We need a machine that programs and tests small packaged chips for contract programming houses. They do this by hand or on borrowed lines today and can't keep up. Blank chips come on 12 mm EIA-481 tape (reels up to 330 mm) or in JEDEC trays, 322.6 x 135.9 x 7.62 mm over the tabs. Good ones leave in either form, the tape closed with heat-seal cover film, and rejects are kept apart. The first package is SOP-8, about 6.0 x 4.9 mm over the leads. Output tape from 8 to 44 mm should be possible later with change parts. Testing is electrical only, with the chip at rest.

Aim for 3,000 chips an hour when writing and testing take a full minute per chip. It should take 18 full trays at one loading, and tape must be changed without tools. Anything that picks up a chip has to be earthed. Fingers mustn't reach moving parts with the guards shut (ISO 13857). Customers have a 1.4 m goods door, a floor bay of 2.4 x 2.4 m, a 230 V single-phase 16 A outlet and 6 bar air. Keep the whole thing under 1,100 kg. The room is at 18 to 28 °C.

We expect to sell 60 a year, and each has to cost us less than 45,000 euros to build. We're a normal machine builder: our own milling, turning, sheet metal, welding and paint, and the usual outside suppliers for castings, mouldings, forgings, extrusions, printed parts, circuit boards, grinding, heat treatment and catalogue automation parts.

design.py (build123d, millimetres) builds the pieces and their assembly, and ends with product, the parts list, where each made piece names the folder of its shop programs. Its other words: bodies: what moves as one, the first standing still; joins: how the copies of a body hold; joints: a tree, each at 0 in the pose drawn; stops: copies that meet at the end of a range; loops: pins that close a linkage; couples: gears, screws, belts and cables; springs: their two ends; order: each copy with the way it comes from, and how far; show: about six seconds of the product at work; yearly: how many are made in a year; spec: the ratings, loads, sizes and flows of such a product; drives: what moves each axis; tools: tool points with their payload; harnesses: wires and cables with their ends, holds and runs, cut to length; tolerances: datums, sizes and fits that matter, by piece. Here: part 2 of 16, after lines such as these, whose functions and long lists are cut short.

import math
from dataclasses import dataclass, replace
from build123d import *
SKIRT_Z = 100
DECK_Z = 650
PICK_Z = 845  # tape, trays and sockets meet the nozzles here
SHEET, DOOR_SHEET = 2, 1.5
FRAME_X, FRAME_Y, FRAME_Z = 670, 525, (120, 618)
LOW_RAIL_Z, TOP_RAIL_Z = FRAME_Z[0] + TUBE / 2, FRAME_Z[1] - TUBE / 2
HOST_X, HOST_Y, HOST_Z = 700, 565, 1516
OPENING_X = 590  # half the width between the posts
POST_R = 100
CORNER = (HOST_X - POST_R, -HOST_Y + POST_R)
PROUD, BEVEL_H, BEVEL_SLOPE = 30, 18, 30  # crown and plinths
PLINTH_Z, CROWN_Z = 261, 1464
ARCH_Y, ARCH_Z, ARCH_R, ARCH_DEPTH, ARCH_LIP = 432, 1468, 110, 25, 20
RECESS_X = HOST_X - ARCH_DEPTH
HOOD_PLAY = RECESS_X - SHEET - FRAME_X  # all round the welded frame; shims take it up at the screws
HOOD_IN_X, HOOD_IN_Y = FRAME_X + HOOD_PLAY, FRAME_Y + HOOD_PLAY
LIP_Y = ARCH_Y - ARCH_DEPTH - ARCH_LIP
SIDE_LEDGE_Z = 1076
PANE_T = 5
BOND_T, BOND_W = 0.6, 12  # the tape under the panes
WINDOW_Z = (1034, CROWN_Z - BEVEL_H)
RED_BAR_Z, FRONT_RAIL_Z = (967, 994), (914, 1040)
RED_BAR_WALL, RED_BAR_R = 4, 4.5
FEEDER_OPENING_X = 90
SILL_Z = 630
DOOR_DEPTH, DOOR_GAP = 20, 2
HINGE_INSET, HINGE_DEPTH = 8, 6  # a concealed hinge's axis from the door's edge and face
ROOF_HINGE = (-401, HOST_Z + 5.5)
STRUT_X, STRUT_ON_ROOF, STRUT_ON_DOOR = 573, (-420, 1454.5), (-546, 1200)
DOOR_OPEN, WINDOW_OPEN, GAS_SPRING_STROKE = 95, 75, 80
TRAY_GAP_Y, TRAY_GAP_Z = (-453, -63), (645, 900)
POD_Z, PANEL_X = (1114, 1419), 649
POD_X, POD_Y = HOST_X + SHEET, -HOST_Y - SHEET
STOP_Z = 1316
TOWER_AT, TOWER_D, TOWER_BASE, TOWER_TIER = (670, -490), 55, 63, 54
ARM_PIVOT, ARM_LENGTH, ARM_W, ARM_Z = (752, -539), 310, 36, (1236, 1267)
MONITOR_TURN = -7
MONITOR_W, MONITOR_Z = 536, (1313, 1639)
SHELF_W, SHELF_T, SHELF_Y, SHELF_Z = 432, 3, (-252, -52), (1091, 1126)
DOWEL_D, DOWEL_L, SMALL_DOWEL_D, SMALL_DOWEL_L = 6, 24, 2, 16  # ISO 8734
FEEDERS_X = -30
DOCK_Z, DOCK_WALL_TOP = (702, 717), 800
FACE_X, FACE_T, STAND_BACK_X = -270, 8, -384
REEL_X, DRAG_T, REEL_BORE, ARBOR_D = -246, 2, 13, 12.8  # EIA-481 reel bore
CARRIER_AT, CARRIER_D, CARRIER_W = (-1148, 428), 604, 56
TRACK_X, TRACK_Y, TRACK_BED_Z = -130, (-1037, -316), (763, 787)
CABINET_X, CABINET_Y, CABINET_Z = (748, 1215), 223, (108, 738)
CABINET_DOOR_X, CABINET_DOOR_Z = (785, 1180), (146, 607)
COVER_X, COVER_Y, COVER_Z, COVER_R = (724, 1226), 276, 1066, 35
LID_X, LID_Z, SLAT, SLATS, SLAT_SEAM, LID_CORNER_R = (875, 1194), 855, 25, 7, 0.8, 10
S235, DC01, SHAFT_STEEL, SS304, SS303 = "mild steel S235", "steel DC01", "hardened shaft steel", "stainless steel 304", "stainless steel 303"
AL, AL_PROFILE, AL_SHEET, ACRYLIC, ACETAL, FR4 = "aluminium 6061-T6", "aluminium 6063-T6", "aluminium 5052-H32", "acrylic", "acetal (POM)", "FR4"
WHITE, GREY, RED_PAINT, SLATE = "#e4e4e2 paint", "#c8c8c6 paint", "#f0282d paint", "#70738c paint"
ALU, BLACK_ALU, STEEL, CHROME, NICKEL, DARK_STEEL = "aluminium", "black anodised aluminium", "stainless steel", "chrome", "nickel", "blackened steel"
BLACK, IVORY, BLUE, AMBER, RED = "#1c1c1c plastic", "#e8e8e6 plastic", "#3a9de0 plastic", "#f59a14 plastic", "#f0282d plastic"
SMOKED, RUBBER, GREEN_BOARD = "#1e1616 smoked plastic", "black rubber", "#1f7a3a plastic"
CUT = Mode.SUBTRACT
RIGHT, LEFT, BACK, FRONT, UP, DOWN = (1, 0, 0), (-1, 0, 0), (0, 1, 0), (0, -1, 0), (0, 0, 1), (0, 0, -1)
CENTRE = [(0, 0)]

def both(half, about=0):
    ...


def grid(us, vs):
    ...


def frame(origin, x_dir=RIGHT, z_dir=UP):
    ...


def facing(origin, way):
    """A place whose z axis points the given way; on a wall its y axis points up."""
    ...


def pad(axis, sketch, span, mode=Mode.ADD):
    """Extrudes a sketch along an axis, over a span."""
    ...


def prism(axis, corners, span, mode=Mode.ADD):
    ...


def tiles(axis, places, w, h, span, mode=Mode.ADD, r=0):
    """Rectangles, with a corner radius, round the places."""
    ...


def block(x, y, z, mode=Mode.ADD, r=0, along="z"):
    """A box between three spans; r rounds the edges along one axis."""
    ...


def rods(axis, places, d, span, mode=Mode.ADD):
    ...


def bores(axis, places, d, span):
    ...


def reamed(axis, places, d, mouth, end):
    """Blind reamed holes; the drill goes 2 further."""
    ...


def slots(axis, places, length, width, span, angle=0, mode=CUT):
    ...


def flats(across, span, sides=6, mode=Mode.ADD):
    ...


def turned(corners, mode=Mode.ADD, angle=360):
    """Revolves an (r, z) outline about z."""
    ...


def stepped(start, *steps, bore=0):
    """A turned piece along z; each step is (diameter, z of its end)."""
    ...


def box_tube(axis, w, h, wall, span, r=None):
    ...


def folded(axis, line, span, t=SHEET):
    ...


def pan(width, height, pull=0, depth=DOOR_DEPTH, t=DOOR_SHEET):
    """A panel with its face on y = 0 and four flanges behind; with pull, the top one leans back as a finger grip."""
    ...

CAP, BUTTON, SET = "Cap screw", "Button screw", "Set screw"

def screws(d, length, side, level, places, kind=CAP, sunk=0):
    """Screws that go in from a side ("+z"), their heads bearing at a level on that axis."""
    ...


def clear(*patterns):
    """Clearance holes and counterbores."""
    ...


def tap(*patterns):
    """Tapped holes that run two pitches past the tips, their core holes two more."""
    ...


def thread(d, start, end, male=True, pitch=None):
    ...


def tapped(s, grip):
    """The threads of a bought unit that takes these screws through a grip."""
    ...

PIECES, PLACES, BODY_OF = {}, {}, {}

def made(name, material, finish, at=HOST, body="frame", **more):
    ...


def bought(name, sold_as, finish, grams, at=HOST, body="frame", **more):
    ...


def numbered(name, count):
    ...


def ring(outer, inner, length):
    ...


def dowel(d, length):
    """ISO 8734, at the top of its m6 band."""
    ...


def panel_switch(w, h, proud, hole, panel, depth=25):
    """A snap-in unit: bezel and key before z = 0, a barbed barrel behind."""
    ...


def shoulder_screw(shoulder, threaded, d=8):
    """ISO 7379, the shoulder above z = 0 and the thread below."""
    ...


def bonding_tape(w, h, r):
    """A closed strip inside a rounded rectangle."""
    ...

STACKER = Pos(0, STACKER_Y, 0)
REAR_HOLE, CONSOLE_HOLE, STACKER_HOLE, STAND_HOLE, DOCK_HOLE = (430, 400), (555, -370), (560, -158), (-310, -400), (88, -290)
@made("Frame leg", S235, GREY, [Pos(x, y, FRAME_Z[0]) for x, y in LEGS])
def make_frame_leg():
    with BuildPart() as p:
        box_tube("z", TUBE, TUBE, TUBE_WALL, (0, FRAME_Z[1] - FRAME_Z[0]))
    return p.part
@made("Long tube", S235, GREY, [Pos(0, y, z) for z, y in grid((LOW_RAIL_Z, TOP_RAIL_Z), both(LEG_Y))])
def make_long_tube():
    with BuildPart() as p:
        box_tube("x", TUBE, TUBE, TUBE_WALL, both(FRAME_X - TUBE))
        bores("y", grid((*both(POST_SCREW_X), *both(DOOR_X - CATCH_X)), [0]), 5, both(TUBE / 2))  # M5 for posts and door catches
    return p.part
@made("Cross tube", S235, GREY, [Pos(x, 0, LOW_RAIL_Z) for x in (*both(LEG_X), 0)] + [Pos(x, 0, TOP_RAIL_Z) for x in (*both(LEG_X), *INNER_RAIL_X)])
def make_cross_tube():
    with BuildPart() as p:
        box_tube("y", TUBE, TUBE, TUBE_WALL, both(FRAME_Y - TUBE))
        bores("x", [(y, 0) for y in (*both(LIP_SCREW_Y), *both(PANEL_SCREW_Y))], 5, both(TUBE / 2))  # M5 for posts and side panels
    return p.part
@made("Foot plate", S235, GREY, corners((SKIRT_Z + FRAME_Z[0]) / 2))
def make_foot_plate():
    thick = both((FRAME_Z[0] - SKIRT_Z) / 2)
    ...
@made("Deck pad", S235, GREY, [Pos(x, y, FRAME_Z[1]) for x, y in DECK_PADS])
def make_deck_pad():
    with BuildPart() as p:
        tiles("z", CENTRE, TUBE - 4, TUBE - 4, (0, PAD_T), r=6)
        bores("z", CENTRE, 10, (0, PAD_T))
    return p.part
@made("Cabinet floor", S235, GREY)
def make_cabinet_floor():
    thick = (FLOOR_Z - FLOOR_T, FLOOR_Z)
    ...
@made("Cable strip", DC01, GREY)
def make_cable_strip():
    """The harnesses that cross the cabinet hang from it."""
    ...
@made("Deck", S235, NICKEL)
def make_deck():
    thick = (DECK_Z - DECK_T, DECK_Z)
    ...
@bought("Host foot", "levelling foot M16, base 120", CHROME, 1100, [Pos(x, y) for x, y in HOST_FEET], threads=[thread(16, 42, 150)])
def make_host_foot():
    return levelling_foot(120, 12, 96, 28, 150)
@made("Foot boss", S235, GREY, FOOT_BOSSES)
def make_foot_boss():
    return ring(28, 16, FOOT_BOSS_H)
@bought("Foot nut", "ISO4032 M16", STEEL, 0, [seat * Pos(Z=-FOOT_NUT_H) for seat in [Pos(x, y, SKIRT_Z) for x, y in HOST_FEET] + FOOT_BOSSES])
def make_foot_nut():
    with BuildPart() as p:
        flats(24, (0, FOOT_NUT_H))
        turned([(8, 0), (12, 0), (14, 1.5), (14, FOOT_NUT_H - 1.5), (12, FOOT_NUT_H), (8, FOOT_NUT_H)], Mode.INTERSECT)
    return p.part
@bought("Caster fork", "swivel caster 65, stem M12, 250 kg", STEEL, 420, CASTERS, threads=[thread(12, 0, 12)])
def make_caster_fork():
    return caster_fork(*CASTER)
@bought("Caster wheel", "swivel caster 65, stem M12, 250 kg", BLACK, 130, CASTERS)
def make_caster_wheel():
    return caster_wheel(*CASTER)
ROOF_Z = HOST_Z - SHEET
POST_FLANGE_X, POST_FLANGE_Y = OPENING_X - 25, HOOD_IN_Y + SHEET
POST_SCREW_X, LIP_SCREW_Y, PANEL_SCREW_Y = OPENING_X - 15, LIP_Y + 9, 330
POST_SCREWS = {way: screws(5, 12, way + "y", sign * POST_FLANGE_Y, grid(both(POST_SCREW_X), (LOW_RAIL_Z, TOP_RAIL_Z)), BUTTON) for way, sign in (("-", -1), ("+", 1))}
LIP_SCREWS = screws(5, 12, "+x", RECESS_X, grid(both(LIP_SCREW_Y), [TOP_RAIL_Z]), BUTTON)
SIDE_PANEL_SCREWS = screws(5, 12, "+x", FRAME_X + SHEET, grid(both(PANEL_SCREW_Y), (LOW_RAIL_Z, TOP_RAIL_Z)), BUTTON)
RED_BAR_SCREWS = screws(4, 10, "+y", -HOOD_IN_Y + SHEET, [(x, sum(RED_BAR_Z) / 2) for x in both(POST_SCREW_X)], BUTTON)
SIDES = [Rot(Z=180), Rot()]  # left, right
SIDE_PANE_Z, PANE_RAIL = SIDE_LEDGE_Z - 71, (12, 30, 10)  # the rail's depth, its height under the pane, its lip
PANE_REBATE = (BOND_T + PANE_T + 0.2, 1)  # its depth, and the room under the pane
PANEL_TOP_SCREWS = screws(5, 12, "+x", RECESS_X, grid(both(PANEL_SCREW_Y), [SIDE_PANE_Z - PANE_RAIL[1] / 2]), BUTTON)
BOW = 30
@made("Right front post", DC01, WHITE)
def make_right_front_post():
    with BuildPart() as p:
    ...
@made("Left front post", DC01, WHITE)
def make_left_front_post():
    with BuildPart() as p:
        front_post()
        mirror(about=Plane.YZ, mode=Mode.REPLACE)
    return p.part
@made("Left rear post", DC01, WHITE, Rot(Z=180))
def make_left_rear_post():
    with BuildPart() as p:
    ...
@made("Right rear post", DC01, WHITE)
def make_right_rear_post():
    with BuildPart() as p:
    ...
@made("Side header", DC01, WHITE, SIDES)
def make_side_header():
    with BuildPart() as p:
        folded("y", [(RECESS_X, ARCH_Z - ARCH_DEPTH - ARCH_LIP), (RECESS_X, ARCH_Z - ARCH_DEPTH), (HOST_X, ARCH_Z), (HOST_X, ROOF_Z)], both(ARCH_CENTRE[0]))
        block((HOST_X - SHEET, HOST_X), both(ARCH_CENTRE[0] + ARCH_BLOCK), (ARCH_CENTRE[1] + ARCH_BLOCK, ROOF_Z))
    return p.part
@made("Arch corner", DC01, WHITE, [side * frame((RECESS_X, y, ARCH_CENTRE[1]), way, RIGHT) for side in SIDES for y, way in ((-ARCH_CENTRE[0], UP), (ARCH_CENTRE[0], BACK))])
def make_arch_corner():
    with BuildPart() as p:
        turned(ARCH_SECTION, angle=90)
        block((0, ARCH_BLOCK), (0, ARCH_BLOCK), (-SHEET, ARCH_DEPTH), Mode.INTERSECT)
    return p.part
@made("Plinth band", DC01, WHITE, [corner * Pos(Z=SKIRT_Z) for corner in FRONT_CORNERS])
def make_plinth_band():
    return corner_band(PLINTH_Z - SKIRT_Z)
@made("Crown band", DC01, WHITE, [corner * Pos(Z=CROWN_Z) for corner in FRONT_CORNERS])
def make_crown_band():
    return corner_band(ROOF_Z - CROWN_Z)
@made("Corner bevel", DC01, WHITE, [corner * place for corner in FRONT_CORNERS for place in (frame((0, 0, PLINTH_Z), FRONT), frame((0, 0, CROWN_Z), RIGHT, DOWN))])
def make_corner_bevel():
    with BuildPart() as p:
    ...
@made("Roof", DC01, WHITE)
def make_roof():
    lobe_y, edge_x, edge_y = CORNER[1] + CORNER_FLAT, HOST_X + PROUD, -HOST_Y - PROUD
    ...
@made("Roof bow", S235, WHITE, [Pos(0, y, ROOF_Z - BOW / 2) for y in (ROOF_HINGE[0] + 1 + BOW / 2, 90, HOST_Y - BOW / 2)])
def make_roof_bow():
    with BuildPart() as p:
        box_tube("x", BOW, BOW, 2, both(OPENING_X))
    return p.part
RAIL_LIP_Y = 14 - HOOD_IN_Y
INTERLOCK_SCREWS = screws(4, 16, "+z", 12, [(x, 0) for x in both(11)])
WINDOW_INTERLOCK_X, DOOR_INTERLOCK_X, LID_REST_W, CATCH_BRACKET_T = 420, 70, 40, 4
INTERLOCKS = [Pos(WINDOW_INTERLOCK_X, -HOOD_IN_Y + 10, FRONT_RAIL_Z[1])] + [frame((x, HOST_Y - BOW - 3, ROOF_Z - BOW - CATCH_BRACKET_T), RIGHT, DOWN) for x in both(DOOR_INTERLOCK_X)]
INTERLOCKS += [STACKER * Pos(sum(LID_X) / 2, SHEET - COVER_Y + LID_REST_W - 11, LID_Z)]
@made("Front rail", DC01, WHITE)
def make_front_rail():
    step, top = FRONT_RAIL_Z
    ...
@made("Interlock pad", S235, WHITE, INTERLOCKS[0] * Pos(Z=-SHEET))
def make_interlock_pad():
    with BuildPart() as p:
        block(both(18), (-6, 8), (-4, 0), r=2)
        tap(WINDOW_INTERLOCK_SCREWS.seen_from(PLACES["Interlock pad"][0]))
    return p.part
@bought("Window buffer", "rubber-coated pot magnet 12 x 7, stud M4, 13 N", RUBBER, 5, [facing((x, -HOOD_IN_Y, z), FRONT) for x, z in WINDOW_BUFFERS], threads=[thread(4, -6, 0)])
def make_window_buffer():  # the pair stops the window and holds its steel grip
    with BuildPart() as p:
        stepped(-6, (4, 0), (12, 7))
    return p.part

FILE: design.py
@made("Red bar", AL_PROFILE, RED_PAINT, Pos(0, -(HOST_Y + POST_FLANGE_Y) / 2, sum(RED_BAR_Z) / 2))
def make_red_bar():
    with BuildPart() as p:
        box_tube("x", HOST_Y - POST_FLANGE_Y, RED_BAR_Z[1] - RED_BAR_Z[0], RED_BAR_WALL, both(OPENING_X - 2), RED_BAR_R)
        tap(RED_BAR_SCREWS.seen_from(PLACES["Red bar"][0]))
    return p.part


@made("Front panel", DC01, WHITE, Pos((FEEDER_OPENING_X + OPENING_X) / 2, -HOST_Y, DECK_Z + SHEET + 1.5))
def make_front_panel():
    with BuildPart() as p:
        pan(OPENING_X - FEEDER_OPENING_X, RED_BAR_Z[0] - DECK_Z - SHEET - 2)
    return p.part


STILE_X, STILE_T = FEEDER_OPENING_X + 5, 3
STILE_SCREW = screws(4, 10, "+z", DECK_Z + SHEET + STILE_T, [(STILE_X + 20, -514)], BUTTON)


@made("Panel stile", DC01, WHITE)
def make_panel_stile():
    """It stands behind the front panel's free end, welded to it and to the front rail, and its foot is screwed to the deck."""
    face, low, top = DOOR_SHEET - HOST_Y, DECK_Z + SHEET, RED_BAR_Z[0] - 6
    front, back = both(12, STILE_SCREW.seats[0].position.Y)
    with BuildPart() as p:
        folded("y", [(STILE_X, low + 30), (STILE_X, low), (STILE_X + 30, low)], (front, back), STILE_T)
        prism("x", [(face, low + 14), (back, low + 14), (back, low + 50), (-HOOD_IN_Y, low + 110), (-HOOD_IN_Y, top), (face, top)], (STILE_X, STILE_X + STILE_T))
        clear(STILE_SCREW)
    return p.part


def side_panel():
    joggle = [(FRAME_X + SHEET, SKIRT_Z), (FRAME_X + SHEET, FRAME_Z[1] - 18), (RECESS_X, FRAME_Z[1])]  # its lower half lies on the frame
    folded("y", [*joggle, (RECESS_X, SIDE_LEDGE_Z - 12), (RECESS_X + 14, SIDE_LEDGE_Z - 12), (RECESS_X + 14, SIDE_LEDGE_Z)], both(LIP_Y - 1))
    clear(SIDE_PANEL_SCREWS, PANEL_TOP_SCREWS)


SUPPLY_HOLES = [(-250, 460), (-250, 300), (-120, 460)]  # isolator, mains gland, air inlet


@made("Left side panel", DC01, WHITE, SIDES[0])
def make_left_side_panel():
    with BuildPart() as p:
        side_panel()
        bores("x", SUPPLY_HOLES, 22.3, both(5, FRAME_X))
        clear(REGULATOR_SCREWS.at(REGULATOR).seen_from(SIDES[0]))
    return p.part


@made("Right side panel", DC01, WHITE)
def make_right_side_panel():
    with BuildPart() as p:
        side_panel()
        block(both(20, RECESS_X), TRAY_GAP_Y, TRAY_GAP_Z, CUT)
        block(both(20, RECESS_X), (-LIP_Y, 85), (SIDE_LEDGE_Z - 26, SIDE_LEDGE_Z), CUT)
    return p.part


SIDE_PANES = [side * frame((HOOD_IN_X - BOND_T, 0, SIDE_PANE_Z), BACK, RIGHT) for side in SIDES]
GUARD_Y, GUARD_HOLES = (RAIL_LIP_Y + SHEET, RAIL_LIP_Y + SHEET + PANE_T), grid((-540, -240, 60), [FRONT_RAIL_Z[0] - 11])
GUARD_SCREWS = screws(4, 8, "+y", GUARD_Y[1], GUARD_HOLES, BUTTON)
FEEDER_WAY_X, FEEDER_WAY_Z, FEEDER_TUNNEL_Y = (FEEDERS_X - 77, FEEDERS_X + 79), PICK_Z + 15, -560
FEEDER_TUNNEL_HOLES = grid(both(60, FEEDERS_X), [GUARD_HOLES[0][1]])
FEEDER_TUNNEL_SCREWS = screws(4, 10, "+y", GUARD_Y[1] + DOOR_SHEET, FEEDER_TUNNEL_HOLES, BUTTON)
GUARD_GAP, CARRIER_SLOT_AT, CARRIER_SLOT = 4, (REEL_X + CARRIER_W / 2, 725), (CARRIER_W + 8, 16)
BONDING_TAPE = "acrylic foam bonding tape 12 x 0.6"


def arch(inset):
    """The outline of a side's opening at the foot of its bevel, drawn in by so much."""
    half, height, r = ARCH_Y - ARCH_DEPTH - inset, ARCH_Z - ARCH_DEPTH - inset - SIDE_PANE_Z, ARCH_R - ARCH_DEPTH - inset
    return [(-half, 0), (half, 0), (half, height, r), (-half, height, r)]


@made("Side window", ACRYLIC, SMOKED, SIDE_PANES)
def make_side_window():
    with BuildPart() as p:
        prism("z", arch(2), (-PANE_T, 0))
    return p.part


@bought("Side window tape", f"{BONDING_TAPE}, 1580 long", BLACK, 9, SIDE_PANES)
def make_side_window_tape():
    with BuildPart() as p:
        prism("z", arch(4), (0, BOND_T))
        prism("z", arch(4 + BOND_W), (0, BOND_T), CUT)
    return p.part


@made("Pane rail", S235, WHITE, [side * Pos(HOOD_IN_X, 0, SIDE_PANE_Z) for side in SIDES])
def make_pane_rail():
    """It is welded between the posts. Its lip backs the side window's lower edge, and it holds the side panel's top: 2 mm of give under a push of 200 N."""
    depth, height, lip = PANE_RAIL
    with BuildPart() as p:
        block((-depth, 0), both(LIP_Y + 18), (-height, lip))
        block((-PANE_REBATE[0], 0), both(LIP_Y + 18), (-PANE_REBATE[1], lip), CUT)
        bores("x", grid(both(PANEL_SCREW_Y), [-height / 2]), PANEL_TOP_SCREWS.d, (-depth, 0))
    return p.part


@made("Feeder guard", ACRYLIC, SMOKED)
def make_feeder_guard():
    """The tinted pane inside the feeder opening. It follows track, dock and feeders within 10; ISO 13857 asks 80 behind such a slot, and the nozzles stay 87 away."""
    left, low, top, gap = 4 - OPENING_X, DECK_Z + 6, FRONT_RAIL_Z[0] - 1, GUARD_GAP
    (near, far), dock, roof = FEEDER_WAY_X, DOCK_Z[1] + gap, FEEDER_WAY_Z + 3.5
    cable = [(STAND_HOLE[0] - 16, low), (STAND_HOLE[0] - 16, low + 26, 8), (STAND_HOLE[0] + 16, low + 26, 8), (STAND_HOLE[0] + 16, low)]
    feeders = [(DOCK_X[0] - gap, low, 3), (DOCK_X[0] - gap, dock, 4), (near, dock, 3), (near, roof, 2),
               (far, roof, 2), (far, dock, 3), (DOCK_X[1] + gap, dock, 4), (DOCK_X[1] + gap, low, 3), (STILE_X - 1, low, 3)]
    under, over, rail, widest, post = TRACK_BED_Z[0] - gap, TRACK_BED_Z[1] + gap, RETURN_ARM_X[0] - gap, MOVING_RAIL_BACK + WIDTH_RANGE[1] + gap, CHEEK_X[1] + gap
    track = [(FACE_X - gap, under), (FACE_X - gap, over), (rail, over), (rail, RAIL_TOP + 5), (widest, RAIL_TOP + 5), (widest, BAR_POST_TOP + gap), (post, BAR_POST_TOP + gap), (post, over),
             (TRACK_X + gap, over), (TRACK_X + gap, under), (RETURN_ARM_X[1] + gap, under), (RETURN_ARM_X[1] + gap, RETURN_ARM_Z - gap), (rail, RETURN_ARM_Z - gap), (rail, under)]
    with BuildPart() as p:
        prism("y", [(left, top, 3), (left, low + 22, 3), (left + 30, low + 22, 5), (left + 30, low), *cable, *feeders, (STILE_X - 1, top, 3)], GUARD_Y)
        prism("y", [(*corner, 4) for corner in track], GUARD_Y, CUT)
        tiles("y", [CARRIER_SLOT_AT], *CARRIER_SLOT, GUARD_Y, CUT, r=4)  # the empty carrier tape passes here, 6 clear
        slots("y", GUARD_HOLES + FEEDER_TUNNEL_HOLES, 7, 5, GUARD_Y)  # the pane can grow
    return p.part


@made("Feeder tunnel", DC01, "black paint")
def make_feeder_tunnel():
    """The roof of the slot in which the feeders are lifted off their dock. Its mouth is 135 from the nozzles; ISO 13857 asks 120 behind a slot of 20."""
    back = GUARD_Y[1] + DOOR_SHEET
    with BuildPart() as p:
        folded("x", [(FEEDER_TUNNEL_Y, FEEDER_WAY_Z), (back, FEEDER_WAY_Z), (back, FRONT_RAIL_Z[0] - 2)], (FEEDER_WAY_X[0] + 1, FEEDER_WAY_X[1] - 1), DOOR_SHEET)
        clear(FEEDER_TUNNEL_SCREWS)
    return p.part


HOOD_SHIMS = [seat * Pos(Z=-SHEET - HOOD_PLAY) for pattern in (*POST_SCREWS.values(), LIP_SCREWS.at(*SIDES)) for seat in pattern.seats]


@bought("Hood shim", "pack of shim washers 5.3 x 15, 3 thick, made up to suit", "zinc steel", 4, HOOD_SHIMS)
def make_hood_shim():
    return ring(15, 5.3, HOOD_PLAY)


# Bays: left and right at the front, then right and left at the rear.
# Stand and feeders leave no room to swing at the front, so its covers hang on hooks and leave sideways.
DOOR_W = OPENING_X - 1.5 * DOOR_GAP
DOOR_X = (DOOR_W + DOOR_GAP) / 2
CATCH_X = DOOR_W / 2 - 30
BAYS = [turn * Pos(x, -HOST_Y) for turn in (Rot(), Rot(Z=180)) for x in both(DOOR_X)]
HANDS = [-1, 1, -1, 1]  # the side of each bay where its post is
SILLS = [turn * Pos(0, -HOST_Y) for turn in (Rot(), Rot(Z=180))]
SILL_SCREWS = screws(4, 8, "+z", DECK_Z + SHEET, grid(both(340), [51]), BUTTON)
LOWER_DOOR_H = SILL_Z - DOOR_GAP - SKIRT_Z
UPPER_DOOR_Z = (DECK_Z + SHEET + DOOR_GAP, ROOF_Z - BOW - 5)
UPPER_DOOR_H = UPPER_DOOR_Z[1] - UPPER_DOOR_Z[0]
REAR_WINDOW = (440, 340, 590)  # width, height, middle
FAN_AT = (0, 330)
FAN_SCREWS = screws(4, 10, "-y", 0, [(FAN_AT[0] + d, FAN_AT[1] + d) for d in both(52.5)], BUTTON)
HINGE_REACH = HOST_Y - POST_FLANGE_Y - HINGE_DEPTH
CABINET_DOOR_W, CABINET_DOOR_H = CABINET_DOOR_X[1] - CABINET_DOOR_X[0], CABINET_DOOR_Z[1] - CABINET_DOOR_Z[0]
FRONT_COVERS, COVER_BODIES = [bay * Pos(Z=SKIRT_Z) for bay in BAYS[:2]], ["left front cover", "right front cover"]
HOOKS, HOOK_T, HOOK_RISE = grid(both(220), [11]), 4, 5
DOOR_BODIES = ["right rear door", "left rear door", "right hood door", "left hood door", "stacker door"]
DOORS = [bay * Pos(Z=z) for z in (SKIRT_Z, UPPER_DOOR_Z[0]) for bay in BAYS[2:]] + [STACKER * Pos(sum(CABINET_DOOR_X) / 2, -CABINET_Y, CABINET_DOOR_Z[0])]
DOOR_SIZES = [(DOOR_W, LOWER_DOOR_H)] * 2 + [(DOOR_W, UPPER_DOOR_H)] * 2 + [(CABINET_DOOR_W, CABINET_DOOR_H)]
DOOR_HANDS = HANDS + [1]


def hinge_heights(height):
    return 110, height - 110


HINGES = [door * frame((hand * (w / 2 - HINGE_INSET), HINGE_DEPTH, z), (hand, 0, 0), (0, 0, hand)) for door, (w, h), hand in zip(DOORS, DOOR_SIZES, DOOR_HANDS) for z in hinge_heights(h)]


def door_leaf(width, height, pull=0):
    """A door that can hang either way: both side flanges are notched for hinges."""
    pan(width, height, pull)
    tiles("y", grid(both(width / 2), hinge_heights(height)), 4 * DOOR_SHEET, 24, (2 * DOOR_SHEET + 1, DOOR_DEPTH), CUT)


@made("Sill", DC01, WHITE, SILLS)
def make_sill():
    with BuildPart() as p:
        folded("x", [(56, DECK_Z + SHEET), (0, DECK_Z + SHEET), (0, SILL_Z), (12, SILL_Z)], both(OPENING_X - 1.5))
        tiles("z", [(x, 56) for x in both(OPENING_X - 2)], 70, 48, both(5, DECK_Z), CUT)
        upstand = GUARD_Y[1] + HOST_Y + 1.5  # it backs the feeder guard's lower edge
        folded("x", [(upstand, DECK_Z + 26), (upstand, DECK_Z + SHEET), (50, DECK_Z + SHEET)], (-480, -360))
        clear(SILL_SCREWS, STILE_SCREW.seen_from(SILLS[0]))
    return p.part


@made("Front cover", DC01, WHITE, FRONT_COVERS, COVER_BODIES)
def make_front_cover():
    with BuildPart() as p:
        pan(DOOR_W, LOWER_DOOR_H - HOOK_RISE + 1, pull=12)
    return p.part


@made("Cover ledge", S235, WHITE, [bay * Pos(Z=TOP_RAIL_Z) for bay in BAYS[:2]], COVER_BODIES)
def make_cover_ledge():
    with BuildPart() as p:
        block(both(250), (DOOR_SHEET, DOOR_DEPTH), (0, 3))
        tiles("z", HOOKS, HOOK_T + 0.3, 6.3, (0, 3), CUT)
    return p.part


@made("Cover hook", S235, GREY, [bay * Pos(x, y, TOP_RAIL_Z) for bay in BAYS[:2] for x, y in HOOKS])
def make_cover_hook():
    reach = HOST_Y - FRAME_Y - HOOKS[0][1]
    with BuildPart() as p:
        prism("x", [(reach, -30), (reach, 0), (3, 0), (3, HOOK_RISE, 1.5), (-3, HOOK_RISE, 1.5), (-3, -12, 5)], both(HOOK_T / 2))
    return p.part


@made("Rear door", DC01, WHITE, DOORS[:2], DOOR_BODIES[:2])
def make_rear_door():
    with BuildPart() as p:
        door_leaf(DOOR_W, LOWER_DOOR_H, pull=16)
        slots("y", [(FAN_AT[0], FAN_AT[1] + z) for z in range(-40, 41, 10)], 90, 5, (0, DOOR_SHEET))
        tie_slots("Rear door")
        clear(FAN_SCREWS)
    return p.part


@made("Hood door", DC01, WHITE, DOORS[2:4], DOOR_BODIES[2:4])
def make_hood_door():
    with BuildPart() as p:
        door_leaf(DOOR_W, UPPER_DOOR_H, pull=16)
        tiles("y", [(0, REAR_WINDOW[2])], *REAR_WINDOW[:2], (0, DOOR_SHEET), CUT, r=20)
    return p.part


REAR_PANES = [door * facing((0, DOOR_SHEET + BOND_T, REAR_WINDOW[2]), FRONT) for door in DOORS[2:4]]


@made("Rear window", ACRYLIC, SMOKED, REAR_PANES, DOOR_BODIES[2:4])
def make_rear_window():
    with BuildPart() as p:
        tiles("z", CENTRE, REAR_WINDOW[0] + 30, REAR_WINDOW[1] + 30, (-PANE_T, 0), r=20)
    return p.part


@bought("Rear window tape", f"{BONDING_TAPE}, 1570 long", BLACK, 9, REAR_PANES, DOOR_BODIES[2:4])
def make_rear_window_tape():
    return bonding_tape(REAR_WINDOW[0] + 28, REAR_WINDOW[1] + 28, 34)


@bought("Cabinet fan", "fan 120 x 25, 24 V 4 W, with finger guard", BLACK, 190, DOORS[:2], DOOR_BODIES[:2], threads=tapped(FAN_SCREWS, DOOR_SHEET))
def make_cabinet_fan():
    thick = (DOOR_SHEET, DOOR_SHEET + 25)
    with BuildPart() as p:
        tiles("y", [FAN_AT], 120, 120, thick, r=6)
        bores("y", [FAN_AT], 114, thick)
        rods("y", [FAN_AT], 44, thick)
        for angle in range(0, 180, 30):
            slots("y", [FAN_AT], 118, 5, (thick[1] - 3, thick[1]), angle, Mode.ADD)
        tap(FAN_SCREWS)
    return p.part


@bought("Hinge arm", "concealed weld-on hinge 8 x 44", "zinc steel", 35, HINGES, material=S235)
def make_hinge_arm():
    with BuildPart() as p:
        rods("z", CENTRE, 8, both(10))
        prism("z", [(-3.5, 0), (1.3, 0), (1.3, 10), (4, HINGE_REACH), (-3.5, HINGE_REACH)], both(10))
        bores("z", CENTRE, 4.1, both(10))
    return p.part


@bought("Hinge leaf", "concealed weld-on hinge 8 x 44", "zinc steel", 35, HINGES, DOOR_BODIES, material=S235)
def make_hinge_leaf():
    with BuildPart() as p:
        rods("z", CENTRE, 8, both(22))
        block((-26, 0), (DOOR_SHEET - HINGE_DEPTH, -1.5), both(22))
        block(both(6), both(6), both(10.1), CUT)
        rods("z", CENTRE, 4, both(22))
    return p.part


CATCH_LENGTH = HOST_Y - FRAME_Y - DOOR_SHEET
HOOD_CATCH_Z = ROOF_Z - BOW - 35
JAMB_X, JAMB_Y, JAMB = (CABINET_DOOR_X[0] + 15, CABINET_DOOR_X[1] - 8), CABINET_Y - HINGE_DEPTH - HINGE_REACH, 30  # the stacker's uprights
CATCHES = [bay * facing((-hand * CATCH_X, HOST_Y - FRAME_Y, z), FRONT) for bay, hand, z in zip(BAYS + BAYS[2:], HANDS + HANDS[2:], [LOW_RAIL_Z] * 2 + [TOP_RAIL_Z] * 2 + [HOOD_CATCH_Z] * 2)]


def magnet_catch(length):
    with BuildPart() as p:
        stepped(-6, (5, 0), (12, length - 7), (20, length))
    return p.part


@bought("Door catch", "magnetic door catch 20 x 38.5, stud M5, 40 N", NICKEL, 35, CATCHES, threads=[thread(5, -6, 0)])
def make_door_catch():
    return magnet_catch(CATCH_LENGTH)


@made("Catch bracket", S235, WHITE)
def make_catch_bracket():
    top, t = ROOF_Z - BOW, CATCH_BRACKET_T
    with BuildPart() as p:
        folded("x", [(HOST_Y - 5, top), (FRAME_Y - t, top), (FRAME_Y - t, HOOD_CATCH_Z - 12)], both(45), t)
        block(both(95), (FRAME_Y + 6, HOST_Y - 5), (top - t, top))
        tiles("z", [(x, FRAME_Y + 10) for x in both(72)], 46, 20, (top - t, top))
        bores("y", [(x, HOOD_CATCH_Z) for x in both(DOOR_X - CATCH_X)], 5, both(5, FRAME_Y))
        tap(INTERLOCK_SCREWS.at(*INTERLOCKS[1:3]))
    return p.part


@bought("Door interlock", "non-contact safety switch 24 V, 2 channels", RED, 40, INTERLOCKS)
def make_door_interlock():
    with BuildPart() as p:
        tiles("z", CENTRE, 36, 22, (0, 12), r=2)
        clear(INTERLOCK_SCREWS)
    return p.part


WINDOW_FRAME_Y = (-HOST_Y + PANE_T + BOND_T, -HOST_Y + PANE_T + BOND_T + SHEET)
ACTUATORS = [Pos(WINDOW_INTERLOCK_X, -HOST_Y + 24, WINDOW_Z[0])] + [facing((x, HOST_Y - DOOR_SHEET, UPPER_DOOR_Z[1] - 26), FRONT) for x in both(-DOOR_INTERLOCK_X)]
ACTUATORS += [STACKER * facing((sum(LID_X) / 2, SHEET - COVER_Y, LID_Z + 9), BACK)]


@bought("Interlock actuator", "coded actuator for a non-contact safety switch, range 15", RED, 12, ACTUATORS, ["front window", *DOOR_BODIES[2:4], "tray lid"])
def make_interlock_actuator():  # bonded, so that it can't be taken off (ISO 14119)
    with BuildPart() as p:
        tiles("z", CENTRE, 36, 14, (0, 14), r=2)
    return p.part


# The front window lifts with its part of the crown
LIFT_DOOR_X = OPENING_X - DOOR_GAP
CHEEK_T, HEADER_BACK = 6, ROOF_HINGE[0] - 2
ROOF_HINGES = [Pos(x, *ROOF_HINGE) for x in both(510)]
STRUT_LENGTH = math.dist(STRUT_ON_ROOF, STRUT_ON_DOOR)
STRUT_WAY = Vector(0, STRUT_ON_DOOR[0] - STRUT_ON_ROOF[0], STRUT_ON_DOOR[1] - STRUT_ON_ROOF[1]).normalized()
STRUTS = [frame((x, *STRUT_ON_ROOF), RIGHT, STRUT_WAY) for x in both(STRUT_X)]
STRUT_OPEN_END = (Vector(STRUT_ON_DOOR) - Vector(ROOF_HINGE)).rotate(Axis.Z, -WINDOW_OPEN) + Vector(ROOF_HINGE)
STRUT_STROKE, STRUT_GLAND = (STRUT_OPEN_END - Vector(STRUT_ON_ROOF)).length - STRUT_LENGTH, 205  # the pistons meet the glands when the window is open
STRUT_SHOULDER = 2 * (LIFT_DOOR_X - CHEEK_T - STRUT_X)


@made("Window header", DC01, WHITE, body="front window")
def make_window_header():
    with BuildPart() as p:
        flange = [(HEADER_BACK, HOST_Z - 24), (HEADER_BACK, HOST_Z)]  # it leads the gas springs' thrust from the cheeks to the hinges
        folded("x", [*flange, (-HOST_Y - PROUD, HOST_Z), (-HOST_Y - PROUD, CROWN_Z), (-HOST_Y, WINDOW_Z[1]), (-HOST_Y + 16, WINDOW_Z[1])], both(LIFT_DOOR_X))
    return p.part


@made("Window frame", DC01, "black paint", body="front window")
def make_window_frame():
    with BuildPart() as p:
        block(both(LIFT_DOOR_X), WINDOW_FRAME_Y, WINDOW_Z)
        block(both(LIFT_DOOR_X - 40), WINDOW_FRAME_Y, (WINDOW_Z[0] + 20, WINDOW_Z[1] - 20), CUT, r=15, along="y")
    return p.part


@made("Window grip", S235, WHITE, Pos(0, -HOST_Y + 15, WINDOW_Z[0] - 6), "front window")
def make_window_grip():
    with BuildPart() as p:
        box_tube("x", 30, 12, 1.5, both(LIFT_DOOR_X))
    return p.part


@made("Window cheek", S235, WHITE, [Pos(X=x) for x in both(LIFT_DOOR_X - CHEEK_T / 2)], "front window")
def make_window_cheek():
    front = WINDOW_FRAME_Y[1]
    edge = [(front, WINDOW_Z[0]), (front + 23, WINDOW_Z[0]), (front + 25, 1420, 40), (-472, ROOF_Z - 22, 20), (HEADER_BACK - SHEET, ROOF_Z - 22), (HEADER_BACK - SHEET, ROOF_Z, 3), (front - 20, ROOF_Z), (front - 20, CROWN_Z), (front + 11, CROWN_Z - 10), (front + 11, WINDOW_Z[1] - 2), (front, WINDOW_Z[1] - 2)]
    with BuildPart() as p:
        prism("x", edge, both(CHEEK_T / 2))
        bores("x", [STRUT_ON_DOOR], 6, both(CHEEK_T))
    return p.part


FRONT_PANE = facing((0, -HOST_Y + PANE_T, sum(WINDOW_Z) / 2), BACK)


@made("Front window", ACRYLIC, SMOKED, FRONT_PANE, "front window")
def make_front_window():
    with BuildPart() as p:
        tiles("z", CENTRE, 2 * LIFT_DOOR_X, WINDOW_Z[1] - WINDOW_Z[0] - 1, (-PANE_T, 0), r=1)
    return p.part


@bought("Front window tape", f"{BONDING_TAPE}, 3100 long", BLACK, 18, FRONT_PANE, "front window")
def make_front_window_tape():
    return bonding_tape(2 * LIFT_DOOR_X - 8, WINDOW_Z[1] - WINDOW_Z[0] - 8, 1)


@bought("Roof hinge base", "weld-on butt hinge 80 x 60", "zinc steel", 75, ROOF_HINGES, material=S235)
def make_roof_hinge_base():
    with BuildPart() as p:
        rods("x", CENTRE, 10, both(40))
        block(both(40), (1, 30), (-5.5, -2.5))
        block(both(20.1), both(7), both(7), CUT)
        rods("x", CENTRE, 5, both(40))
    return p.part


@bought("Roof hinge leaf", "weld-on butt hinge 80 x 60", "zinc steel", 65, ROOF_HINGES, "front window", material=S235)
def make_roof_hinge_leaf():
    with BuildPart() as p:
        rods("x", CENTRE, 10, both(20))
        block(both(20), (-8, -1), (-5.5, -2.5))
        block(both(40), (-30, -7), (-5.5, -2.5))
        bores("x", CENTRE, 5.1, both(20))
    return p.part


@made("Strut hanger", S235, WHITE, [frame((sign * (LIFT_DOOR_X - CHEEK_T / 2), *STRUT_ON_ROOF), BACK, RIGHT) for sign in (-1, 1)])
def make_strut_hanger():
    reach, rise = ROOF_HINGE[0] + 1 - STRUT_ON_ROOF[0], ROOF_Z - BOW - STRUT_ON_ROOF[1]
    with BuildPart() as p:
        prism("z", [(-12, -12, 8), (reach + BOW - 3, -12, 8), (reach + BOW - 3, rise), (reach + 3, rise), (-12, 8, 8)], both(CHEEK_T / 2))
        bores("z", CENTRE, 6, both(CHEEK_T))
    return p.part


# With a force that rises 30% over the stroke, the pair gives 6, 13, 24, 29 and 28 N m at 0, 10, 30, 50 and 75 degrees, against a weight of 17, 20, 25, 27 and 24:
# the window stays up above 35 degrees and sinks shut below. Weight and magnets then hold it with 45 N at the grip.
GAS_SPRING = "gas spring 15/6, stroke 80, 200 N"

@bought("Gas spring tube", GAS_SPRING, DARK_STEEL, 110, STRUTS, numbered("strut tube", 2))
def make_gas_spring_tube():
    with BuildPart() as p:
        rods("x", CENTRE, 16, both(STRUT_SHOULDER / 2 - 0.2))
        stepped(5, (8, 20), (15, STRUT_GLAND + 10))
        bores("z", CENTRE, 12, (STRUT_GLAND - GAS_SPRING_STROKE - 8, STRUT_GLAND))
        bores("z", CENTRE, 6.1, (STRUT_GLAND, STRUT_GLAND + 10))
        bores("x", CENTRE, 8.1, both(STRUT_SHOULDER))
    return p.part


@bought("Gas spring rod", GAS_SPRING, CHROME, 50, STRUTS, numbered("strut rod", 2))
def make_gas_spring_rod():
    with BuildPart() as p:
        rods("x", [(0, STRUT_LENGTH)], 16, both(STRUT_SHOULDER / 2 - 0.2))
        stepped(STRUT_GLAND - STRUT_STROKE - 8, (11.9, STRUT_GLAND - STRUT_STROKE), (6, STRUT_LENGTH - 5))
        bores("x", [(0, STRUT_LENGTH)], 8.1, both(STRUT_SHOULDER))
    return p.part


@bought("Strut pivot", "shoulder screw 8 x 18, M6, with thread lock", STEEL, 14, [facing((sign * (LIFT_DOOR_X - CHEEK_T), *end), (-sign, 0, 0)) for end in (STRUT_ON_ROOF, STRUT_ON_DOOR) for sign in (-1, 1)],
        ["frame", "front window"], threads=[thread(6, -CHEEK_T, 0)])
def make_strut_pivot():
    return shoulder_screw(STRUT_SHOULDER, CHEEK_T)


# ================================================================ console
PANEL_T = 2
PANEL_Y = POD_Y - PANEL_T
POWER_SWITCH_AT, USB_AT, WRIST_JACK_AT = (PANEL_X, 1370), (PANEL_X, 1174), (PANEL_X, 1147)
USB_CUT_OUT, USB_PITCH, USB_DEPTH = (38, 11), 18, 16
BUTTONS_AT = [(PANEL_X + 15, z) for z in (1262, 1231, 1200)] + [(PANEL_X - 15, z) for z in (1246, 1215)]
STOP_BUTTONS = [facing((PANEL_X, PANEL_Y, STOP_Z), FRONT), frame((CABINET_X[1], -78, 680), UP, RIGHT)]
GUARD_FLOOR = 2
BRACKET_T, BRACKET_Z, LUG_Z = 9, (1155, 1304), (1185, ARM_Z[0] - 1.5)
ARM_BRACKET_SCREWS = screws(5, 12, "+x", POD_X + 3.5, grid(both(15, ARM_PIVOT[1]), (BRACKET_Z[0] + 10, BRACKET_Z[1] - 10)), sunk=BRACKET_T - 3.5)
ARM = Pos(*ARM_PIVOT)
SCREEN = ARM * Pos(X=ARM_LENGTH) * Rot(Z=MONITOR_TURN)
MAST_Y, MAST_W, VESA_Z = (-37, -27), 134, 1476
GROMMET_AT, GROMMET_HOLE = (ARM_PIVOT[1], 1132), (40, 20)
MAST_TIE = (35, 1322)
KNUCKLE_SCREWS = screws(5, 16, "-y", MAST_Y[0] + 5.5, grid(both(15), (1215,)), sunk=5.5)
VESA_SCREWS = screws(4, 16, "+y", MAST_Y[1], grid(both(37.5), both(37.5, VESA_Z)))  # VESA 75
SHELF_LUGS = [Pos(X=x) for x in both(32)]
SHELF_TAB_T, SHELF_TAB_Z = 4, 1155
SHELF_LUG_SCREWS = screws(5, 12, "-y", MAST_Y[0] - SHELF_TAB_T, [(0, SHELF_TAB_Z - 11)], BUTTON)
SHELF_EAR_SCREWS = [screws(5, 12, way + "x", sign * (MAST_W / 2 + SHELF_TAB_T), [(sum(MAST_Y) / 2, SHELF_TAB_Z - 9)], BUTTON) for way, sign in (("-", -1), ("+", 1))]
PIVOT_D, PIVOT_SHOULDER, PIVOT_SEAT = 12, 23, 17  # the shoulder stands in a bore, which takes the arm's moment off the thread
PIVOT_BUSH_D, PIVOT_BUSH_L = 14, 20
PIVOT_THREAD = screws(10, 16, "+z", LUG_Z[1] - PIVOT_SEAT, CENTRE)
WAVE_WASHER_Z = LUG_Z[1] + PIVOT_SHOULDER - 0.5
PIVOT_PIN_R, PIVOT_PIN_Z = 13, LUG_Z[1] + 7 - DOWEL_L  # the stop pins
ARM_SWING, SCREEN_SWING = (-70, 0), (0, 120)  # with the arm swung right out, the screen turns to the front and 43 degrees on


def switch_holes(span, barb=0):
    bores("y", [(PANEL_X, STOP_Z), POWER_SWITCH_AT], 22.3, span)
    bores("y", BUTTONS_AT, 16 + barb, span)
    bores("y", [WRIST_JACK_AT], 9 + barb, span)
    tiles("y", [USB_AT], *[side + barb for side in USB_CUT_OUT], span, CUT, r=1)


@made("Switch pod", DC01, WHITE)
def make_switch_pod():
    with BuildPart() as p:
        folded("z", [(OPENING_X + 5, POD_Y), (POD_X, POD_Y), (POD_X, CORNER[1] + 6)], POD_Z)
        switch_holes(both(3, POD_Y))
        block(both(3, POD_X), (-551, -533), (1394, 1406), CUT)  # spare cable way
        tiles("x", [GROMMET_AT], *GROMMET_HOLE, both(3, POD_X), CUT)  # monitor cables
        clear(ARM_BRACKET_SCREWS)
    return p.part


@made("Pod cap", DC01, WHITE, [Pos(*CORNER, z) for z in (POD_Z[0], POD_Z[1] - SHEET)])
def make_pod_cap():
    with BuildPart() as p:
        prism("z", [(20, -20), (20, -POST_R), (POST_R, -POST_R, SHEET), (POST_R, -20)], (0, SHEET))
        bores("z", CENTRE, 2 * POST_R, (0, SHEET))
    return p.part


@bought("Cable grommet", "split strain relief grommet 40 x 20 for a bundle of 12", RUBBER, 6, facing((POD_X, *GROMMET_AT), RIGHT), material="rubber")
def make_cable_grommet():
    w, h = GROMMET_HOLE
    with BuildPart() as p:
        tiles("z", CENTRE, w, h, (-SHEET, 0), r=1)
        for lip in ((0, 1), (-SHEET - 4, -SHEET)):
            tiles("z", CENTRE, w + 1.4, h + 1.4, lip, r=1.5)
        bores("z", CENTRE, 11.5, both(10))
    return p.part


@made("Pod backing", S235, WHITE)
def make_pod_backing():
    with BuildPart() as p:
        block((HOST_X - 6, HOST_X), both(23, ARM_PIVOT[1]), BRACKET_Z, r=2, along="x")
        tap(ARM_BRACKET_SCREWS)
    return p.part


@made("Switch plate", AL_SHEET, SLATE)
def make_switch_plate():
    with BuildPart() as p:
        block(both(42, PANEL_X), (PANEL_Y, POD_Y), (1122, 1407), r=4, along="y")
        switch_holes(both(3, POD_Y), barb=1)
    return p.part


def on_panel(*places):
    return [facing((x, PANEL_Y, z), FRONT) for x, z in places]


@bought("Power switch", "lit power switch 22 mm, square head, 250 V 10 A", BLACK, 40, on_panel(POWER_SWITCH_AT), threads=[thread(22, -14, 0, pitch=1)])
def make_power_switch():
    with BuildPart() as p:
        stepped(-28, (20, -14), (22, 0))
        tiles("z", CENTRE, 30, 30, (0, 9), r=2)
        tiles("z", CENTRE, 25, 25, (0, 12), r=1)
    return p.part


@bought("Push button", "snap-in lit push button 16 mm, 24 V", BLACK, 12, on_panel(*BUTTONS_AT))
def make_push_button():
    return panel_switch(19, 19, 9, 16, PANEL_T + SHEET)


@bought("USB socket", "snap-in twin USB-A socket for a cut-out of 38 x 11", BLACK, 15, on_panel(USB_AT))
def make_usb_socket():
    (w, h), panel, mouths = [side - 0.2 for side in USB_CUT_OUT], PANEL_T + SHEET, both(USB_PITCH / 2)
    with BuildPart() as p:
        tiles("z", CENTRE, 42, 14, (0, 2), r=2)
        tiles("z", CENTRE, w, h, (-USB_DEPTH, 0), r=1)
        prism("y", [(-w / 2 - 0.5, -panel), (w / 2 + 0.5, -panel), (w / 2, -panel - 3), (-w / 2, -panel - 3)], both(3))
        tiles("z", grid(mouths, [0]), 12.5, 5.1, (-7, 2), CUT)  # USB-A
        tiles("z", grid(mouths, [1]), 11, 1.8, (-7, 1.5))
    return p.part


@bought("Wrist strap jack", "snap-in earthing jack 4 mm", BLACK, 5, on_panel(WRIST_JACK_AT))
def make_wrist_strap_jack():
    with BuildPart() as p:
        turned([(2, 3), (5.5, 3), (5.5, 0), (4.4, 0), (4.4, -4), (4.9, -4), (4.4, -7), (4.4, -14), (0, -14), (0, -10), (2, -10)])
    return p.part


@bought("Stop guard", "emergency stop shroud 22 mm", AMBER, 35, STOP_BUTTONS)
def make_stop_guard():
    with BuildPart() as p:
        for d, across, span, mode in ((78, 64, (0, 36), Mode.ADD), (68, 54, (GUARD_FLOOR, 36), CUT)):
            with BuildSketch(mode=Mode.PRIVATE) as s:
                Circle(d / 2)
                Rectangle(d, across, mode=Mode.INTERSECT)
            pad("z", s.sketch, span, mode)
        bores("z", CENTRE, 22.3, (0, GUARD_FLOOR))
    return p.part


@bought("Emergency stop", "emergency stop button 22 mm, head 40, 2 NC", RED, 70, [place * Pos(Z=GUARD_FLOOR) for place in STOP_BUTTONS], threads=[thread(22, -14, 0, pitch=1)])
def make_emergency_stop():
    with BuildPart() as p:
        turned([(0, -42), (10, -42), (10, -14), (11, -14), (11, 0), (15, 0), (15, 10), (11, 10), (11, 16), (20, 18), (20, 29, 4), (0, 31)])
    return p.part


SUPPLIES = [SIDES[0] * facing((FRAME_X + SHEET, y, z), RIGHT) for y, z in SUPPLY_HOLES]
PANEL_NUTS = [STOP_BUTTONS[0] * Pos(Z=-PANEL_T - SHEET), STOP_BUTTONS[1] * Pos(Z=-SHEET), Pos(*TOWER_AT, ROOF_Z)] + [place * Pos(Z=-SHEET) for place in SUPPLIES]
PANEL_NUTS += [place * Pos(Z=-PANEL_T - SHEET) for place in on_panel(POWER_SWITCH_AT)]


@bought("Panel nut", "panel nut M22x1", BLACK, 3, PANEL_NUTS, threads=[thread(22, -5, 0, male=False, pitch=1)])
def make_panel_nut():
    with BuildPart() as p:
        flats(27, (-5, 0), 8)
        bores("z", CENTRE, 22, (-5, 0))
    return p.part


TOWER = "signal tower 55 mm, three LED tiers, 24 V 4 W"


def tower_tier(k):
    return Pos(*TOWER_AT, HOST_Z + TOWER_BASE + k * TOWER_TIER)


@bought("Tower base", TOWER, IVORY, 140, Pos(*TOWER_AT, HOST_Z), threads=[thread(22, -12, 0, pitch=1)])
def make_tower_base():
    with BuildPart() as p:
        stepped(-12, (22, 0), (TOWER_D, TOWER_BASE), (20, TOWER_BASE + 3 * TOWER_TIER), (TOWER_D, TOWER_BASE + 3 * TOWER_TIER + 5))
    return p.part


@bought("Green lamp", TOWER, "#1e8c28 plastic", 50, tower_tier(0))
@bought("Yellow lamp", TOWER, "#f5f01e plastic", 50, tower_tier(1))
@bought("Red lamp", TOWER, RED, 50, tower_tier(2))
def make_tower_lamp():
    with BuildPart() as p:
        stepped(0, (TOWER_D, TOWER_TIER - 3), (TOWER_D - 2, TOWER_TIER), bore=20)
    return p.part


@made("Arm bracket", AL, WHITE)
def make_arm_bracket():
    with BuildPart() as p:
        block((POD_X, POD_X + BRACKET_T), both(24, ARM_PIVOT[1]), BRACKET_Z, r=3, along="x")
        block((POD_X, ARM_PIVOT[0]), both(ARM_W / 2, ARM_PIVOT[1]), LUG_Z)
        rods("z", [ARM_PIVOT], ARM_W, LUG_Z)
        bores("z", [ARM_PIVOT], PIVOT_D, (LUG_Z[1] - PIVOT_SEAT, LUG_Z[1]))
        for d, end in ((DOWEL_D + 0.05, PIVOT_PIN_Z), (DOWEL_D - 0.2, LUG_Z[0])):
            bores("z", [(ARM_PIVOT[0] + PIVOT_PIN_R, ARM_PIVOT[1])], d, (end, LUG_Z[1]))
        clear(ARM_BRACKET_SCREWS)
        tap(PIVOT_THREAD.at(ARM))
    return p.part


@made("Monitor arm", AL, ALU, ARM, "monitor arm")
def make_monitor_arm():
    ends = [(0, 0), (ARM_LENGTH, 0)]
    with BuildPart() as p:
        slots("z", [(ARM_LENGTH / 2, 0)], ARM_LENGTH + ARM_W, ARM_W, ARM_Z, mode=Mode.ADD)
        bores("z", ends, PIVOT_BUSH_D, ARM_Z)
        bores("z", ends, 25, (WAVE_WASHER_Z, ARM_Z[1]))
        with BuildSketch(Plane.XY.offset(ARM_Z[0])):  # tracks of the stop pins
            SlotArc(Edge.make_circle(PIVOT_PIN_R, start_angle=-ARM_SWING[1], end_angle=-ARM_SWING[0]), DOWEL_D + 0.1)
            SlotArc(Pos(ARM_LENGTH, 0) * Edge.make_circle(PIVOT_PIN_R, start_angle=90 + MONITOR_TURN + SCREEN_SWING[0], end_angle=90 + MONITOR_TURN + SCREEN_SWING[1]), DOWEL_D + 0.1)
        extrude(amount=6, mode=CUT)
    return p.part


@bought("Pivot bush", "wrapped steel bush with bronze and PTFE lining 12 x 14 x 20, ISO 3547", "bronze", 6, [place * Pos(Z=ARM_Z[0] + 0.5) for place in (ARM, SCREEN)], "monitor arm")
def make_pivot_bush():  # 34 MPa at its ends under the screen's weight, of the 140 that it bears sliding
    return ring(PIVOT_BUSH_D + 0.04, PIVOT_D, PIVOT_BUSH_L)


@bought("Dowel pin", "hardened dowel pin 6 m6 x 24, ISO 8734", STEEL, 5, [ARM * Pos(PIVOT_PIN_R, 0, PIVOT_PIN_Z), SCREEN * Pos(0, PIVOT_PIN_R, PIVOT_PIN_Z)], ["frame", "monitor"])
def make_dowel_pin():  # the first two stop the arm and the monitor
    return dowel(DOWEL_D, DOWEL_L)


@made("Friction washer", ACETAL, IVORY, [place * Pos(Z=LUG_Z[1]) for place in (ARM, SCREEN)], ["frame", "monitor"])
def make_friction_washer():
    return ring(19.5, PIVOT_D + 0.2, ARM_Z[0] - LUG_Z[1])


@bought("Wave washer", "DIN137 M12", STEEL, 0, [place * Pos(Z=WAVE_WASHER_Z) for place in (ARM, SCREEN)], ["frame", "monitor"])
def make_wave_washer():
    return ring(24, 13, 0.5)


@bought("Arm pivot", "shoulder screw 12 x 40, M10, 12.9, with thread lock", DARK_STEEL, 60, list(PIVOT_THREAD.at(ARM, SCREEN).seats), ["frame", "monitor"], threads=[thread(PIVOT_THREAD.d, -PIVOT_THREAD.length, 0)])
def make_arm_pivot():
    return shoulder_screw(PIVOT_SEAT + PIVOT_SHOULDER, PIVOT_THREAD.length, PIVOT_D)


@made("Monitor knuckle", AL, ALU, SCREEN, "monitor")
def make_monitor_knuckle():
    with BuildPart() as p:
        prism("z", [(-22, MAST_Y[1]), (22, MAST_Y[1]), (22, 20, 18), (-22, 20, 18)], LUG_Z)
        reamed("z", [(0, PIVOT_PIN_R)], DOWEL_D + 0.05, LUG_Z[1], PIVOT_PIN_Z)
        bores("z", CENTRE, PIVOT_D, (LUG_Z[1] - PIVOT_SEAT, LUG_Z[1]))
        tap(PIVOT_THREAD, KNUCKLE_SCREWS)
    return p.part


@made("Monitor mast", AL, WHITE, SCREEN, "monitor")
def make_monitor_mast():
    with BuildPart() as p:
        block(both(MAST_W / 2), MAST_Y, (SHELF_Z[0] + 4, VESA_Z + 55), r=4, along="y")
        clear(VESA_SCREWS, KNUCKLE_SCREWS.at(*[Pos(Z=31 * k) for k in range(4)]))  # four heights
        bores("y", [(x, 1188) for x in both(26)], 4, MAST_Y)
        bores("y", grid(both(8, MAST_TIE[0]), MAST_TIE[1:]), 4, MAST_Y)  # for a cable tie
        tap(SHELF_LUG_SCREWS.at(*SHELF_LUGS), *SHELF_EAR_SCREWS)
    return p.part


MONITOR = "24 inch monitor, VESA 75, 230 V 25 W"
MONITOR_Y = (-78, -67)


@bought("Monitor case", MONITOR, IVORY, 2400, SCREEN, "monitor", threads=tapped(VESA_SCREWS, MAST_Y[1] - MAST_Y[0]))
def make_monitor_case():
    with BuildPart() as p:
        block(both(MONITOR_W / 2), MONITOR_Y, MONITOR_Z)
        block(both(170), (MONITOR_Y[1], MAST_Y[0]), both(110, VESA_Z), r=25, along="y")
        block(both(MONITOR_W / 2 - 1), (MONITOR_Y[0], MONITOR_Y[0] + 3), (MONITOR_Z[0] + 4, MONITOR_Z[1] - 1), CUT)
        tap(VESA_SCREWS)
    return p.part


@bought("Monitor screen", MONITOR, BLACK, 900, SCREEN, "monitor")
def make_monitor_screen():
    with BuildPart() as p:
        block(both(MONITOR_W / 2 - 1), (MONITOR_Y[0], MONITOR_Y[0] + 3), (MONITOR_Z[0] + 4, MONITOR_Z[1] - 1))
    return p.part


HANGER_X, HANGER_Y, HANGER_D, HANGER_DROP, HANGER_R = 107, (-195, -88), 6, 30, 10


@made("Keyboard shelf", DC01, WHITE, SCREEN, "monitor")
def make_keyboard_shelf():
    half, (front, back), (low, high) = SHELF_W / 2, SHELF_Y, SHELF_Z
    with BuildPart() as p:
        folded("y", [(-half, high), (-half, low), (half, low), (half, high)], (front, back - 2 * SHELF_T), SHELF_T)
        prism("x", [(front, low + 2 * SHELF_T), (front + 135, high), (front, high)], both(half), CUT)
        folded("x", [(front, low), (back, low), (back, high)], both(half - 2 * SHELF_T), SHELF_T)
    return p.part
